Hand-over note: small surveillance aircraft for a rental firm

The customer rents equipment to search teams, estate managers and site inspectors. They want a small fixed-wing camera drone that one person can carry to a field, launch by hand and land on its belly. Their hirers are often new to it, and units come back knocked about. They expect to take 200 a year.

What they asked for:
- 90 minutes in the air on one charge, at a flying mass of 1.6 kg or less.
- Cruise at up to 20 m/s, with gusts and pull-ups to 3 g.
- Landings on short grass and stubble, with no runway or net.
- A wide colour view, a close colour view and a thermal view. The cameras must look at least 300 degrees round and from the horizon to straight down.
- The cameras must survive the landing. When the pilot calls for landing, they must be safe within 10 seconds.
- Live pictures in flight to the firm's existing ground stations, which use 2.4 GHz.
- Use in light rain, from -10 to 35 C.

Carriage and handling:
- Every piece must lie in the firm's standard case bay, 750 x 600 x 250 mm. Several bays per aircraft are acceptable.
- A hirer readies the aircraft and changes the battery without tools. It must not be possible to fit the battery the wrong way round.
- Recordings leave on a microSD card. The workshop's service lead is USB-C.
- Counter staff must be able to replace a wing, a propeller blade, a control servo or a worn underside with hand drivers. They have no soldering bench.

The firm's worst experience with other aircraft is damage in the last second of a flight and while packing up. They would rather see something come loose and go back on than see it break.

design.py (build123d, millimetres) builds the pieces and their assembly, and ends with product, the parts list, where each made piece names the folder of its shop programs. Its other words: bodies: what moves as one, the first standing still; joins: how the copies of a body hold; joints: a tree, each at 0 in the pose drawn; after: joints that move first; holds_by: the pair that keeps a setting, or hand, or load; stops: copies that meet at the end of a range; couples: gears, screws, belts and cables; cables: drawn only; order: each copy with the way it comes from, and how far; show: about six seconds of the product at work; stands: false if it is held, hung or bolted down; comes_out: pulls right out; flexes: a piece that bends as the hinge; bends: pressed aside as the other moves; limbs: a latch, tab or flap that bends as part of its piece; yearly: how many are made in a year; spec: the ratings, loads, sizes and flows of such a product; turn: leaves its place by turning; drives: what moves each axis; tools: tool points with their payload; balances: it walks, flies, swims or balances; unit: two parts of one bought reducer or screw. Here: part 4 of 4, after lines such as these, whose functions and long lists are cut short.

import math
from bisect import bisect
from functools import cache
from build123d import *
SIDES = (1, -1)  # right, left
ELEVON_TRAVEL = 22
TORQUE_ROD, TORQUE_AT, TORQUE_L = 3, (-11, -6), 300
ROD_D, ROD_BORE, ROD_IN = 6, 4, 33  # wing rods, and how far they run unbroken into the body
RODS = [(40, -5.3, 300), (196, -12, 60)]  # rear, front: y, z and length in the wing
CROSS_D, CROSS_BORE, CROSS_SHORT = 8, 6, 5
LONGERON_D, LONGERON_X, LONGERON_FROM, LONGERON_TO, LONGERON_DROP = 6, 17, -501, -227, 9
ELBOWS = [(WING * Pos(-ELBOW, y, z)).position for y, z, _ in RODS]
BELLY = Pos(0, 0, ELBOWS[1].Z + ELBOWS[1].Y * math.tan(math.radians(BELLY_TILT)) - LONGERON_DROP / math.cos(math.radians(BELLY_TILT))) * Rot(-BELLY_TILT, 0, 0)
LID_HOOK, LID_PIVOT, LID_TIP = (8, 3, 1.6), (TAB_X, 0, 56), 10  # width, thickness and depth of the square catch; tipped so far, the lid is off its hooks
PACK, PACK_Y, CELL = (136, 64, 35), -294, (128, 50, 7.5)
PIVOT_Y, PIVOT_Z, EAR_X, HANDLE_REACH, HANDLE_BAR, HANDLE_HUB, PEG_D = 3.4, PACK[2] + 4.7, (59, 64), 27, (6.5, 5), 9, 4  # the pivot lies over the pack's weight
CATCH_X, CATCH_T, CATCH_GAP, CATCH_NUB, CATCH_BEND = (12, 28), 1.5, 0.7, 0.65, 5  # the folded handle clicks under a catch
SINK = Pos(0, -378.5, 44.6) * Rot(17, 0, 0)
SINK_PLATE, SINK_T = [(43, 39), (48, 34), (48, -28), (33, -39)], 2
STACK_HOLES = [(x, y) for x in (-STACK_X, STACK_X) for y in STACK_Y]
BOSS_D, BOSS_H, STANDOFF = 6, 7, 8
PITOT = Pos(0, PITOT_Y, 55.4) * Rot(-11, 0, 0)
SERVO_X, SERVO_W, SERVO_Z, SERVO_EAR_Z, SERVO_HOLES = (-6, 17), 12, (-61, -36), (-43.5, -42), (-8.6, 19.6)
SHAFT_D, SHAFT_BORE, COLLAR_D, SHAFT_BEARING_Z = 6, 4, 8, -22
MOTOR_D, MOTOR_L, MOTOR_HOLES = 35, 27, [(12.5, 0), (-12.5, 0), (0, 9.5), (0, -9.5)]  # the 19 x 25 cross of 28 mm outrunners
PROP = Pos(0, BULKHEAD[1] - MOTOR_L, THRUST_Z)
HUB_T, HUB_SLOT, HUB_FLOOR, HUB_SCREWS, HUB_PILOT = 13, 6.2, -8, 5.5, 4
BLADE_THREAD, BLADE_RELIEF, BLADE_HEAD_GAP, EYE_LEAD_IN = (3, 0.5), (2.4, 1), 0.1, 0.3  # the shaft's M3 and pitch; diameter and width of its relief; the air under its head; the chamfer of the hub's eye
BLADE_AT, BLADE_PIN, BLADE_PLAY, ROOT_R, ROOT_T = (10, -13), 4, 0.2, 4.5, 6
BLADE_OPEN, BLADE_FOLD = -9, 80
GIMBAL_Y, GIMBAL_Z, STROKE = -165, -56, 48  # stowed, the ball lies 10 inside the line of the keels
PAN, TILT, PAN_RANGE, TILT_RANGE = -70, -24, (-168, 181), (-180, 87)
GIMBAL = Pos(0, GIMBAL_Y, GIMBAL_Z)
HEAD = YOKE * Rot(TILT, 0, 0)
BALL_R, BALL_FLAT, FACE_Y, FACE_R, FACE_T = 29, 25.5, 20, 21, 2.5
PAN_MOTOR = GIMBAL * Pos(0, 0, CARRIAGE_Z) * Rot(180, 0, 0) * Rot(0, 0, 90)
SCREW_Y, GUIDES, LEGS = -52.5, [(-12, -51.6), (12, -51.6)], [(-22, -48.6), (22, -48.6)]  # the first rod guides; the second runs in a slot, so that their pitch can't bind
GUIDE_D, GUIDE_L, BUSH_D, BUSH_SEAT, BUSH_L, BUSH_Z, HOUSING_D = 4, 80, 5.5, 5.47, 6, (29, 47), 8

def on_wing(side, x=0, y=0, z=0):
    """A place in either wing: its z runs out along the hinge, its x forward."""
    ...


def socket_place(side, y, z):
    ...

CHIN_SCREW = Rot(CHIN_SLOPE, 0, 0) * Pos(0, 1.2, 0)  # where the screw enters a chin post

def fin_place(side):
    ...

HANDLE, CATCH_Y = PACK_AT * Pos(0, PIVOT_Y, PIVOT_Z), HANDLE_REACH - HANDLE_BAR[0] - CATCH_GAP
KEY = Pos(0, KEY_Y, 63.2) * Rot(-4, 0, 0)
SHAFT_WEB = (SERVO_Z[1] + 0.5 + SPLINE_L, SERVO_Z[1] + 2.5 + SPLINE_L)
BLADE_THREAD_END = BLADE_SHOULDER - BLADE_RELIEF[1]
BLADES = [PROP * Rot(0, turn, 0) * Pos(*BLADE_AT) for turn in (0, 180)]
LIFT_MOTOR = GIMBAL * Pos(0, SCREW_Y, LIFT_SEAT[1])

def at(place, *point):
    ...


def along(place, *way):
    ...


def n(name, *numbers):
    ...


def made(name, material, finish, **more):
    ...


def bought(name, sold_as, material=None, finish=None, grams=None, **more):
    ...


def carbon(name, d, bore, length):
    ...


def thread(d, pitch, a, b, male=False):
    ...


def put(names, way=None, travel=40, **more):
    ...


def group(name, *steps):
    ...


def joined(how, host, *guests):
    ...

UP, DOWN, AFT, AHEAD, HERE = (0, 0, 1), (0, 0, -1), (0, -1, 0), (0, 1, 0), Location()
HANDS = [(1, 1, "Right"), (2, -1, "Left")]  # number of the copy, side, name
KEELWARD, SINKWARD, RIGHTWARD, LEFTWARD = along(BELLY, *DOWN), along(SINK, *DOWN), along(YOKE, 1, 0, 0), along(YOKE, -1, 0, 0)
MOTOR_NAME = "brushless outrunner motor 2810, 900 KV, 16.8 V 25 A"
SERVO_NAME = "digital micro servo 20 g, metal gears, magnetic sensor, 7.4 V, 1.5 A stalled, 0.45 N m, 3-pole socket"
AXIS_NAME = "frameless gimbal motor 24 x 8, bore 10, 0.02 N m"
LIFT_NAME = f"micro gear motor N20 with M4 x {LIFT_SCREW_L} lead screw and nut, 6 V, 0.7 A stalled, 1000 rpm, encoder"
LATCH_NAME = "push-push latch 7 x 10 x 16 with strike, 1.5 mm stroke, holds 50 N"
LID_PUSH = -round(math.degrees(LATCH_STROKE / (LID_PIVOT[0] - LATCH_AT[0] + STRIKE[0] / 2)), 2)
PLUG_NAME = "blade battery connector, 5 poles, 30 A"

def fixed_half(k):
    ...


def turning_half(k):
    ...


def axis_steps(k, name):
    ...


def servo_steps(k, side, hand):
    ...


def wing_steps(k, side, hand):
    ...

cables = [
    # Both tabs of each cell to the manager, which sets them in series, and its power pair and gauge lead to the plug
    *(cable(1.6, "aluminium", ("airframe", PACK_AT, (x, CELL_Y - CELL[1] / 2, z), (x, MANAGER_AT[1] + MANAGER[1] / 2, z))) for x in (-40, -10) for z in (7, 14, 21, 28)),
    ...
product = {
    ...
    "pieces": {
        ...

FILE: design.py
        **made("Blade", "PA6-GF30", "black plastic"),
        **made("Thermal pad", "silicone", "grey plastic"),
        **made("Heat sink", "aluminium 6061-T6", "#70757d anodised", threads=[thread(2.5, 0.45, (x, y, -SINK_T - BOSS_H), (x, y, 5.5 - SINK_T - BOSS_H)) for x, y in STACK_HOLES]),
        **made("Hub", "aluminium 7075-T6", "black anodised", threads=[thread(*BLADE_THREAD, (side * BLADE_AT[0], BLADE_AT[1], -HUB_SLOT / 2), (side * BLADE_AT[0], BLADE_AT[1], -HUB_T / 2)) for side in SIDES]),
        **made("Blade shaft", "stainless steel 303", "stainless steel", threads=[thread(*BLADE_THREAD, (0, 0, -HUB_T), (0, 0, BLADE_THREAD_END), True)]),  # from cold-drawn bar
        **made("Tongue", "stainless steel 304", "stainless steel"), **made("Balance weight", "brass C360", "brass"),
        **made("Rod tip", "aluminium 7075-T6", "aluminium"), **made("Servo shaft", "aluminium 7075-T6", "aluminium"),
        **made("Axis hub", "aluminium 6061-T6", "aluminium"), **made("Axis spindle", "aluminium 7075-T6", "aluminium"),
        **{k: v for name in ("Autopilot", "Video", "Port", "Motor", "Nose", "Gimbal", "Hall", "Head") for k, v in made(f"{name} board", "FR4", "green").items()},
        **carbon("Rear cross tube", CROSS_D, CROSS_BORE, 2 * (ELBOWS[0].X - CROSS_SHORT)), **carbon("Front cross tube", CROSS_D, CROSS_BORE, 2 * (ELBOWS[1].X - CROSS_SHORT)),
        **carbon("Longeron", LONGERON_D, ROD_BORE, LONGERON_TO - LONGERON_FROM), **carbon("Main rod", ROD_D, ROD_BORE, RODS[0][2] + ROD_IN),
        **carbon("Front rod", ROD_D, ROD_BORE, RODS[1][2] + ROD_IN), **carbon("Torque rod", TORQUE_ROD, 0, TORQUE_L),
        **bought("Detent", "ball plunger 5 x 6, smooth body, strong spring, 9 to 16 N", "stainless steel", "blackened steel", 0.7),
        **bought("Servo", SERVO_NAME, "aluminium", "black anodised", 19),
        **bought("Servo output", SERVO_NAME, "steel", "steel", 1, threads=[thread(2, 0.4, (0, 0, SHAFT_WEB[0]), (0, 0, SERVO_Z[1] - 1))]),
        **bought("Shaft bearing inner", "ball bearing MR106 6 x 10 x 3", "steel", "steel", 0.3), **bought("Shaft bearing outer", "ball bearing MR106 6 x 10 x 3", "steel", "steel", 0.5),
        **bought("Lid seal", "hollow D-profile seal 3 x 5, wall 0.35, 40 Shore A, self-adhesive", "silicone", "black rubber", 2.3),
        **bought("Sink seal", "closed-cell foam sealing strip 3 x 1.5, self-adhesive", "foam", "black rubber", 0.2),
        **bought("Nose seal", "double-sided foam tape 0.6, removable, die-cut", "foam", "black rubber", 0.2),
        **bought("Pitot seal", "closed-cell foam washer 3 x 5 x 1.5, self-adhesive", "foam", "black rubber", 0.01),
        **bought("Lid latch", LATCH_NAME, "PA6", "black plastic", 1.3), **bought("Lid strike", LATCH_NAME, "PA6", "black plastic", 0.2),
        **bought("Lead sleeve", "silicone sleeving 1.5 x 2, 5 long", "silicone", "white rubber", 0.01), **bought("Tilt stop", "ISO2338 2x8"),
        **bought("Battery socket", PLUG_NAME + ", socket", "PA6", "black plastic", 4), **bought("Battery plug", PLUG_NAME + ", plug", "PA6", "black plastic", 4),
        **bought("Cell", "lithium polymer pouch cell 7.5 x 50 x 128, 3.85 V, 4.55 Ah", "lithium polymer", "aluminium", 92),
        **bought("Battery manager", "4S lithium protection and fuel gauge module with thermistor, 40 A", "FR4", "green plastic", 14),
        **bought("Handle pin", "ISO2338 3x8"), **bought("Guide rod", f"hardened and ground shaft {GUIDE_D} h6 x {GUIDE_L}", "stainless steel", "stainless steel", 7.8),
        **bought("Processor module", "video processor module 29 x 38, 5 V 4 W, 64 GB", "FR4", "steel", 12),
        **bought("Radio module", "2.4 GHz MIMO radio module 26.5 x 33, 5 V 3 W", "FR4", "steel", 7),
        **bought("Standoff", "hexagon standoff M2.5 x 8, male-female", "brass", "brass", 1.1, threads=[thread(2.5, 0.45, (0, 0, 0), (0, 0, 6), True), thread(2.5, 0.45, (0, 0, -STANDOFF), (0, 0, 5.5 - STANDOFF))]),
        **bought("Radiator", "flexible printed dipole antenna 2.4 GHz, 66 x 10", "polyimide", "copper", 0.6),
        **bought("Power key", "sealed membrane key 16 with LED ring, 3.3 V", "PET", "grey plastic", 0.5),
        **bought("Satellite receiver", "dual-band GNSS receiver with patch antenna 30 x 30, 5 V 0.3 W", "ceramic", "#c9bfa5 plastic", 24),
        **bought("Ground sensor", "laser range finder 905 nm, 100 m, 5 V 0.5 W", "ABS", "black plastic", 10), **bought("Sensor lens", "infrared window 11 x 0.8", "glass", "#1a1020 plastic", 0.2),
        **bought("Pitot insert", "INSERT M3x4"),
        **bought("Pitot screw", "nylon countersunk screw M3 x 6", "PA6", "white plastic", 0.1, threads=[thread(3, 0.5, (0, 0, -1.3), (0, 0, -6), True)]),
        **bought("Motor stator", MOTOR_NAME, "copper on silicon steel", "black anodised", 40, threads=[thread(3, 0.5, (x, y, 0), (x, y, 4)) for x, y in MOTOR_HOLES]),
        **bought("Motor bell", MOTOR_NAME, "aluminium and steel", "#2c2c2e anodised", 28, threads=[thread(2.5, 0.45, (side * HUB_SCREWS, 0, MOTOR_L), (side * HUB_SCREWS, 0, MOTOR_L - 4.5)) for side in SIDES]),
        **bought("Blade ring", "O-ring 5 x 1, silicone, stretched", "silicone", "black rubber", 0.03),
        **bought("Damper", "rubber buffer 8 x 7, M2 female both ends", "rubber", "black rubber", 0.8, threads=[thread(2, 0.4, (0, 0, 0), (0, 0, 3)), thread(2, 0.4, (0, 0, 7), (0, 0, 4))]),
        **bought("Lift motor", LIFT_NAME, "steel", "zinc steel", 10, threads=[thread(1.6, 0.35, (x, 0, 0), (x, 0, 2)) for x in (-4.5, 4.5)]),
        **bought("Lift screw", LIFT_NAME, "steel", "steel", 5), **bought("Lift nut", LIFT_NAME, "brass", "brass", 1.4),
        **bought("Guide bush", "plain bush 4 x 5.5 x 6, tribological polymer", "acetal (POM)", "#d8c87a plastic", 0.1),
        **bought("Axis stator", AXIS_NAME, "copper on silicon steel", "copper", 6.5), **bought("Axis rotor", AXIS_NAME, "steel and magnets", "steel", 6),
        **bought("Axis bearing inner", "flanged ball bearing MF85 5 x 8 x 2.5", "steel", "steel", 0.15), **bought("Axis bearing outer", "flanged ball bearing MF85 5 x 8 x 2.5", "steel", "steel", 0.3),
        **bought("Idler bearing inner", "ball bearing MR117 7 x 11 x 2.5", "steel", "steel", 0.25), **bought("Idler bearing outer", "ball bearing MR117 7 x 11 x 2.5", "steel", "steel", 0.4),
        **bought("Preload washer", "shim washer 5 x 5.9 x 0.2", "steel", "steel", 0.01),
        **bought("Wave washer", "curved spring washer 5.2 x 7.5 x 0.1, free height 1.1, 4 N at 0.5", "spring steel", "steel", 0.02, flexible=True),
        **bought("Circlip", "external circlip DIN 471 5 x 0.6", "spring steel", "blackened steel", 0.07, flexible=True),
        **bought("Encoder magnet", "ring magnet 8 x 5 x 1.5, magnetised across", "neodymium", "steel", 0.35),
        **bought("Thermal camera", "thermal camera core 640 x 512 with 18 mm lens, video and commands on USB 2.0, 3.3 V 0.6 W", "aluminium", "black anodised", 26),
        **bought("Wide camera", "camera module 21 MP with 4 mm lens, 4-lane MIPI CSI-2 on a 22-way flat lead, 3.3 V 0.3 W", "PC", "black plastic", 2),
        **bought("Tele camera", "camera module 21 MP with 16 mm lens, 4-lane MIPI CSI-2 on a 22-way flat lead, 3.3 V 0.3 W", "PC", "black plastic", 5),
        **bought("Thermal window", "germanium window 14 x 1, coated", "germanium", "gold", 0.8),
        **bought("Wide window", "glass window 9 x 0.7", "glass", "clear", 0.1), **bought("Tele window", "glass window 11 x 0.7", "glass", "clear", 0.2),
        **{name: {"bought": size, "finish": "blackened steel"} for size, names in {
            "TAPPING 2.2x6.5": ("Servo screw", "Nose screw", "Port screw", "Motor board screw", "Arm screw", "Head board screw", "Cover screw", "Cap screw", "Head screw"),
            "TAPPING 2.2x9.5": ("Keel screw", "Foot screw", "Gimbal board screw"),
            "TAPPING 2.9x9.5": ("Mount screw",), "ISO4762 M2x6": ("Shaft screw",), "ISO4762 M2.5x8": ("Hub screw", "Stack screw"), "ISO4762 M3x6": ("Motor screw",), "ISO7045 M1.6x4": ("Lift motor screw",),
            "ISO7045 M2x4": ("Upper damper screw", "Spindle screw"), "ISO7045 M2x5": ("Lower damper screw",), "ISO7045 M2x8": ("Axis hub screw",)}.items() for name in names},
    },
    "bodies": {
        "airframe": ["Body-1"],
        "propeller": ["Motor bell-1", "Hub-1", "Blade ring-1", *n("Hub screw", 1, 2), *n("Blade shaft", 1, 2)],
        "first blade": ["Blade-1"], "second blade": ["Blade-2"],
        **{f"{hand.lower()} elevon": [f"{hand} elevon-1", f"{hand} horn-1", *(f"{name}-{k}" for name in ("Torque rod", "Tongue", "Servo shaft", "Servo output", "Shaft screw", "Shaft bearing inner"))] for k, _, hand in HANDS},
        "lift screw": ["Lift screw-1"],
        "carriage": ["Carriage-1", "Lift nut-1", "Gimbal board-1", "Gimbal cover-1", *n("Guide bush", 1, 2), *n("Gimbal board screw", 1, 2, 3), *fixed_half(1)],
        "yoke": ["Turntable-1", "Idler bearing outer-1", "Tilt stop-1", *n("Yoke arm", 1, 2), *n("Arm cap", 1, 2), *n("Cap screw", 1, 2, 3, 4), *n("Arm screw", 1, 2, 3, 4), *turning_half(1), *fixed_half(2)],
        "head": ["Drive shell-1", "Idler shell-1", "Camera carrier-1", "Idler bearing inner-1", "Head board-1", *n("Head board screw", 1, 2), *n("Head screw", 1, 2), *turning_half(2),
                 *(f"{kind} {part}-1" for kind in ("Thermal", "Wide", "Tele") for part in ("camera", "window"))],
        "handle": ["Battery handle-1"],
        "lid": ["Lid-1", "Lid strike-1"],
    },
    # Foam is primed before it is glued. Screws in metal get threadlocker
    "joins": [
        *joined("overmould", "Body-1", "Rear cross tube-1", "Front cross tube-1", "Tail node-1", *n("Right socket", 1, 2), *n("Left socket", 1, 2), *n("Longeron", 1, 2), *n("Cross node", 1, 2, 3, 4)),
        *joined("glue", "Rear cross tube-1", "Right socket-1", "Left socket-1", *n("Cross node", 1, 2)), *joined("glue", "Front cross tube-1", "Right socket-2", "Left socket-2", *n("Cross node", 3, 4)),
        *joined("glue", "Longeron-1", "Tail node-1", *n("Cross node", 1, 3)), *joined("glue", "Longeron-2", "Tail node-1", *n("Cross node", 2, 4)),
        *joined("glue", "Body-1", "Deck-1", "Nose tray-1", "Ground sensor-1", "Belly post-1", *n("Chin post", 1, 2), *n("Servo post", 1, 2, 3, 4), *n("Balance weight", 1, 2)),
        *(join for k, _, hand in HANDS for join in (
            [f"Main rod-{k}", f"{hand} wing-1", "overmould"], [f"Front rod-{k}", f"{hand} wing-1", "glue"], [f"Torque rod-{k}", f"{hand} elevon-1", "overmould"],
            [f"Rod tip-{2 * k - 1}", f"Main rod-{k}", "glue"], [f"Rod tip-{2 * k}", f"Front rod-{k}", "glue"],
            *(join for j in (1, 2) for join in ([f"Detent-{2 * k - 2 + j}", f"{hand} socket-{j}", "glue"], [f"Rod tip-{2 * k - 2 + j}", f"Detent-{2 * k - 2 + j}", "snap"])),
            *joined("glue", f"{hand} horn-1", f"{hand} elevon-1", f"Torque rod-{k}", f"Tongue-{k}"), *joined("glue", f"Hinge web-{k}", f"{hand} wing-1", f"{hand} elevon-1"),
            [f"Shaft bearing outer-{k}", f"{hand} servo cover-1", "glue"], [f"Shaft bearing inner-{k}", f"Servo shaft-{k}", "press"],
            [f"Radiator-{k}", f"Fin-{k}", "overmould"], [f"Fin-{k}", "Deck-1", "glue"], [f"Handle pin-{k}", "Battery cover-1", "glue"], [f"Thermal pad-{k}", "Heat sink-1", "glue"],
            [f"Pitot insert-{k}", "Nose tray-1", "press"], [f"Sensor lens-{k}", "Ground sensor-1", "glue"], [f"Guide rod-{k}", "Lift frame-1", "glue"], [f"Guide bush-{k}", "Carriage-1", "press"],
            *joined("glue", f"Axis hub-{k}", f"Axis stator-{k}", f"Lead sleeve-{k}"), *joined("glue", f"Axis spindle-{k}", f"Axis rotor-{k}", f"Encoder magnet-{k}"),
            *joined("press", f"Axis hub-{k}", *n("Axis bearing outer", 2 * k - 1, 2 * k)))),
        *joined("glue", "Deck-1", "Lid seal-1", "Sink seal-1", "Lid latch-1", "Battery socket-1"), ["Lid strike-1", "Lid-1", "glue"],
        *joined("glue", "Battery case-1", "Battery cover-1", "Battery plug-1", "Battery manager-1", "Cell-1"),
        *([f"Cell-{k + 1}", f"Cell-{k}", "glue"] for k in (1, 2, 3)), *joined("solder", "Video board-1", "Processor module-1", "Radio module-1"),
        *joined("glue", "Nose tray-1", *n("Pitot seal", 1, 2), "Nose seal-1", "Satellite receiver-1"), ["Nose panel-1", "Nose tray-1", "snap"],
        *joined("glue", "Nose panel-1", "Power key-1", "Nose seal-1"), ["Pitot mast-1", "Pitot foot-1", "glue"],
        ["Lift nut-1", "Carriage-1", "glue"], *joined("glue", "Yoke arm-2", "Idler bearing outer-1", "Tilt stop-1"), ["Idler bearing inner-1", "Idler shell-1", "glue"],
        ["Camera carrier-1", "Drive shell-1", "glue"],
        *joined("glue", "Camera carrier-1", *(f"{kind} {part}-1" for kind in ("Thermal", "Wide", "Tele") for part in ("camera", "window"))),
    ],

    "joints": [
        {"name": "propeller", "type": "hinge", "on": "airframe", "moves": "propeller", "at": at(PROP), "axis": AFT},
        *({"name": f"{name} fold", "type": "hinge", "on": "propeller", "moves": f"{name} blade", "at": at(place), "axis": along(place, *DOWN), "range": [BLADE_OPEN, BLADE_FOLD], "holds_by": "load"}
          for name, place in zip(("first", "second"), BLADES)),
        *({"name": f"{hand.lower()} elevon", "type": "hinge", "on": "airframe", "moves": f"{hand.lower()} elevon", "at": at(on_wing(side), 0, 0, SHAFT_BEARING_Z), "axis": along(on_wing(side), 0, 0, side),
           "range": [-ELEVON_TRAVEL, ELEVON_TRAVEL], "flexes": f"Hinge web-{k}"} for k, side, hand in HANDS),
        {"name": "lift", "type": "slide", "on": "airframe", "moves": "carriage", "at": at(GIMBAL, *GUIDES[0], sum(BUSH_Z) / 2), "axis": UP, "range": [0, STROKE]},
        {"name": "lift screw", "type": "hinge", "on": "airframe", "moves": "lift screw", "at": at(LIFT_MOTOR), "axis": UP},
        {"name": "pan", "type": "hinge", "on": "carriage", "moves": "yoke", "at": at(PAN_MOTOR), "axis": UP, "range": [a - PAN for a in PAN_RANGE]},
        {"name": "tilt", "type": "hinge", "on": "yoke", "moves": "head", "at": at(GIMBAL), "axis": RIGHTWARD, "range": [a - TILT for a in TILT_RANGE]},
        # The latch holds it on its hooks. A push frees the latch; the hand tips the lid off the hooks, and lifts it away
        {"name": "lid", "type": "turn-slide", "on": "airframe", "moves": "lid", "at": at(Pos(0, PACK_Y), *LID_PIVOT), "axis": UP, "about": AHEAD,
         "range": {"slide": [0, 60], "turn": [LID_PUSH, LID_TIP]}, "comes_out": True, "holds_by": "hand", "after": {"lid.turn": LID_TIP}},
        {"name": "handle", "type": "hinge", "on": "airframe", "moves": "handle", "at": at(HANDLE), "axis": [1, 0, 0], "range": [0, 180], "holds_by": ["Battery handle-1", "Battery cover-1"],
         "after": {"lid.turn": LID_TIP, "lid.slide": 60, "front catch": CATCH_BEND, "rear catch": CATCH_BEND}},
    ],
    "limbs": [{"name": f"{name} catch", "of": "Battery cover-1", "axis": DOWN, "range": [0, CATCH_BEND], "at": at(HANDLE, way * CATCH_X[0], way * (CATCH_Y - CATCH_T / 2), 0),
               "box": [[way * x, PIVOT_Y + way * y, PIVOT_Z + z] for (x, y), z in zip(((CATCH_X[0], CATCH_Y - 3), (CATCH_X[1] + 1, CATCH_Y + 2))[::way], (-4.4, 6))]}
              for name, way in (("front", 1), ("rear", -1))],
    # Folded either way, the handle lies on the pack under a catch; the O-ring folds the blades, and their spin opens them
    "stops": [{"joint": "lift", "at": 0, "between": ["Carriage-1", "Lift foot-1"]}, {"joint": "lift", "at": STROKE, "between": ["Carriage-1", "Lift frame-1"]},
              *({"joint": f"{name} fold", "at": a, "between": [f"Blade-{k}", "Hub-1"]} for k, name in ((1, "first"), (2, "second")) for a in (BLADE_OPEN, BLADE_FOLD)),
              {"joint": "lid.turn", "at": LID_PUSH, "between": ["Lid strike-1", "Lid latch-1"]}, {"joint": "lid.slide", "at": 0, "between": ["Lid-1", "Lid seal-1"]},
              *({"joint": "handle", "at": a, "between": ["Battery handle-1", "Battery cover-1"]} for a in (0, 180))],
    "couples": [{"follows": "lift screw", "drive": "lift", "ratio": round(-360 / 0.7, 2), "between": ["Lift screw-1", "Lift nut-1"], "unit": True}],
    "bends": [["Blade ring-1", "Blade-1"], ["Blade ring-1", "Blade-2"]],
    "drives": [
        {"joint": "propeller", "by": ["Motor stator-1", "Motor bell-1"], "rated": 0.15, "peak": 0.26, "speed": 66000},
        *({"joint": f"{hand.lower()} elevon", "by": [f"Servo-{k}", f"Servo output-{k}"], "rated": 0.15, "peak": 0.45, "speed": 500} for k, _, hand in HANDS),
        {"joint": "lift", "by": ["Lift motor-1", "Lift screw-1"], "rated": 6, "peak": 21, "speed": 9.5},
        *({"joint": name, "by": [f"Axis stator-{k}", f"Axis rotor-{k}"], "rated": 0.02, "peak": 0.035, "speed": 180} for k, name in ((1, "pan"), (2, "tilt"))),
    ],
    "tools": [{"on": "Camera carrier-1", "at": at(HEAD, 0, FACE_Y, 0), "payload_kg": 0}],
    "cables": cables,
    "order": [
        group("frame", put("Tail node-1"), put(n("Longeron", 1, 2), along(BELLY, *AHEAD), 85), put(n("Cross node", 1, 2), along(BELLY, *AHEAD), 175), put(n("Cross node", 3, 4), along(BELLY, *AHEAD), 25),
              put(["Rear cross tube-1", "Front cross tube-1"], (1, 0, 0), 170), put(n("Right socket", 1, 2), (1, 0, 0), 25), put(n("Left socket", 1, 2), (-1, 0, 0), 25)),
        put("@frame"), put("Body-1", UP, 90),
        *(put(n("Detent", 2 * k - 1, 2 * k), along(socket_place(side, 0, 0), *DOWN), 20) for k, side, _ in HANDS), put(["Belly post-1", *n("Chin post", 1, 2)], KEELWARD, 50),
        put(n("Balance weight", 1, 2), DOWN, 35),
        group("video", put("Video board-1"), put(["Processor module-1", "Radio module-1"], along(SINK, *UP), 15)),
        group("stack", put("Heat sink-1"), put(n("Thermal pad", 1, 2), SINKWARD, 15), put("@video", SINKWARD, 20), put(n("Standoff", 1, 2, 3, 4), SINKWARD, 15), put("Autopilot board-1", SINKWARD, 15)),
        *(group(f"{hand} fin", put(f"Radiator-{k}"), put(f"Fin-{k}", along(fin_place(side), *UP), 70)) for k, side, hand in HANDS),
        group("deck", put("Deck-1"), *(put(f"@{hand} fin", along(fin_place(side), *DOWN), 100) for _, side, hand in HANDS), put("Battery socket-1", DOWN, 20),
              put("Lid latch-1", UP, 30), put("Sink seal-1", along(SINK, *UP), 10), put("Lid seal-1", UP, 25),
              put("Port board-1", path=[[0, -10, 0], [0, 0, 2], [0, -11, 0], [0, 0, 50]]), put(n("Port screw", 1, 2), UP, 45)),
        put("@deck", UP, 80),
        *(step for hand in HANDS for step in servo_steps(*hand)),
        put("Motor board-1", KEELWARD, 25), put(n("Motor board screw", 1, 2, 3, 4), KEELWARD, 12),
        group("motor", put("Motor mount-1"), put(["Motor stator-1", "Motor bell-1"], AFT, 40), put(n("Motor screw", 1, 2, 3, 4), AHEAD, 35)),
        put("@motor", along(BELLY, *AFT), 50), put(n("Mount screw", 1, 2), UP, 35),
        *axis_steps(1, "pan"), *axis_steps(2, "tilt"),
        group("cameras", put("Camera carrier-1"), [put("Thermal camera-1", along(HEAD, -1, 0, 0), 30), put(["Wide camera-1", "Tele camera-1"], along(HEAD, *AFT), 35)],
              put(["Thermal window-1", "Wide window-1", "Tele window-1"], along(HEAD, *AHEAD), 8), put("Head board-1", along(HEAD, *AFT), 10), put(n("Head board screw", 1, 2), along(HEAD, *AFT), 10)),
        group("head", put("Drive shell-1"), put("@tilt motor", RIGHTWARD, 20), put(n("Spindle screw", 4, 5, 6), LEFTWARD, 30), put("@cameras", LEFTWARD, 45), put("Idler shell-1", LEFTWARD, 40),
              put(n("Head screw", 1, 2), LEFTWARD, 30), put("Yoke arm-1", RIGHTWARD, 20), put("Hall board-2", RIGHTWARD, 12), put(n("Axis hub screw", 4, 5, 6), RIGHTWARD, 15), put("Arm cap-1", RIGHTWARD, 10),
              put(n("Cap screw", 1, 2), RIGHTWARD, 10), put("Yoke arm-2", LEFTWARD, 20), put(["Idler bearing outer-1", "Idler bearing inner-1"], LEFTWARD, 12), put("Tilt stop-1", LEFTWARD, 15),
              put("Arm cap-2", LEFTWARD, 10), put(n("Cap screw", 3, 4), LEFTWARD, 10)),
        group("carriage", put("Carriage-1"), put("Guide bush-1", DOWN, 10), put("Guide bush-2", UP, 10), put("Lift nut-1", UP, 25), put("Gimbal board-1", DOWN, 25),
              put("Gimbal cover-1", DOWN, 25), put(n("Gimbal board screw", 1, 2, 3), DOWN, 12)),
        group("turret", put("Turntable-1"), put("@pan motor", UP, 20), put(n("Spindle screw", 1, 2, 3), DOWN, 20), put("@head", DOWN, 30), put(n("Arm screw", 1, 2, 3, 4), UP, 15),
              put("@carriage", UP, 35), put("Hall board-1", UP, 12), put(n("Axis hub screw", 1, 2, 3), UP, 15)),
        group("gimbal", put("Lift frame-1"), put(n("Damper", 1, 2, 3, 4), UP, 10), put(n("Lower damper screw", 1, 2, 3, 4), DOWN, 10), put(["Lift motor-1", "Lift screw-1"], UP, 85),
              put(n("Lift motor screw", 1, 2), DOWN, 8), put(n("Guide rod", 1, 2), DOWN, 85), put("@turret", DOWN, 80), put("Lift foot-1", DOWN, 60), put(n("Foot screw", 1, 2), DOWN, 20)),
        group("nose", put("Nose tray-1"), put(n("Pitot insert", 1, 2), along(PITOT, *UP), 10), put(n("Pitot seal", 1, 2), UP, 10), put("Nose seal-1", UP, 10)),
        group("panel", put("Nose panel-1"), put("Power key-1", along(KEY, *UP), 8)),
        put("@nose", UP, 40), put("@gimbal", DOWN, 100), put(n("Upper damper screw", 1, 2, 3, 4), UP, 25), put(["Nose board-1", "Satellite receiver-1"], UP, 25), put(n("Nose screw", 1, 2), UP, 20),
        put("@panel", UP, 15), put("Ground sensor-1", DOWN, 45), put(n("Sensor lens", 1, 2), DOWN, 25),
        put("@stack", along(SINK, *UP), 40), put(n("Stack screw", 1, 2, 3, 4), SINKWARD, 45),  # last, with all its leads plugged
        put(["Chin foam-1", "Belly foam-1"], KEELWARD, 50), put("Belly shell-1", DOWN, 100), put(["Front keel-1", "Rear keel-1"], KEELWARD, 20), put(n("Keel screw", 1, 2), along(BELLY * CHIN_SCREW, *DOWN), 15), put(n("Keel screw", 3, 4), KEELWARD, 15),
        group("pitot", put("Pitot foot-1"), put("Pitot mast-1", UP, 20)), put("@pitot", UP, 20), put(n("Pitot screw", 1, 2), along(PITOT, *UP), 10),
        group("blades", put(n("Blade", 1, 2)), put("Blade ring-1", UP, 10)),
        put("Hub-1", AFT, 10), put(n("Hub screw", 1, 2), AFT, 30), put("@blades", AFT, 25), put(n("Blade shaft", 1, 2), UP, 20),
        *(step for hand in HANDS for step in wing_steps(*hand)),
        group("battery", put("Battery case-1"), put(["Battery plug-1", "Battery manager-1"], UP, 40), *(put(f"Cell-{k}", UP, 40) for k in (1, 2, 3, 4)), put("Battery cover-1", UP, 10)),
        put("@battery", UP, 80), put("Battery handle-1", UP, 40, turn={"at": at(HANDLE), "axis": [1, 0, 0], "angle": 88}),
        *(put(f"Handle pin-{k}", (-side, 0, 0), 12) for k, side, _ in HANDS),
        group("lid", put("Lid-1"), put("Lid strike-1", DOWN, 10)), put("@lid", UP, 40, turn={"at": at(Pos(0, PACK_Y), *LID_PIVOT), "axis": AHEAD, "angle": LID_TIP}),
    ],
    "show": [
        {"move": {"propeller": 720, "lift": STROKE, "pan": -PAN, "tilt": TILT_RANGE[1] - TILT}, "seconds": 1},
        {"move": {"propeller": 1800, "right elevon": -20, "left elevon": -20, "tilt": -45 - TILT}, "seconds": 1, "steady": True},
        {"move": {"propeller": 3240, "right elevon": 20, "left elevon": -20, "lift": 0}, "seconds": 1.2, "steady": True},
        {"move": {"propeller": 4680, "right elevon": -20, "left elevon": 20, "pan": 120 - PAN, "tilt": -80 - TILT}, "seconds": 1.4, "steady": True},
        {"move": {"propeller": 6120, "right elevon": 0, "left elevon": 0, "pan": 0, "tilt": 0}, "seconds": 1.4, "steady": True},
    ],
}
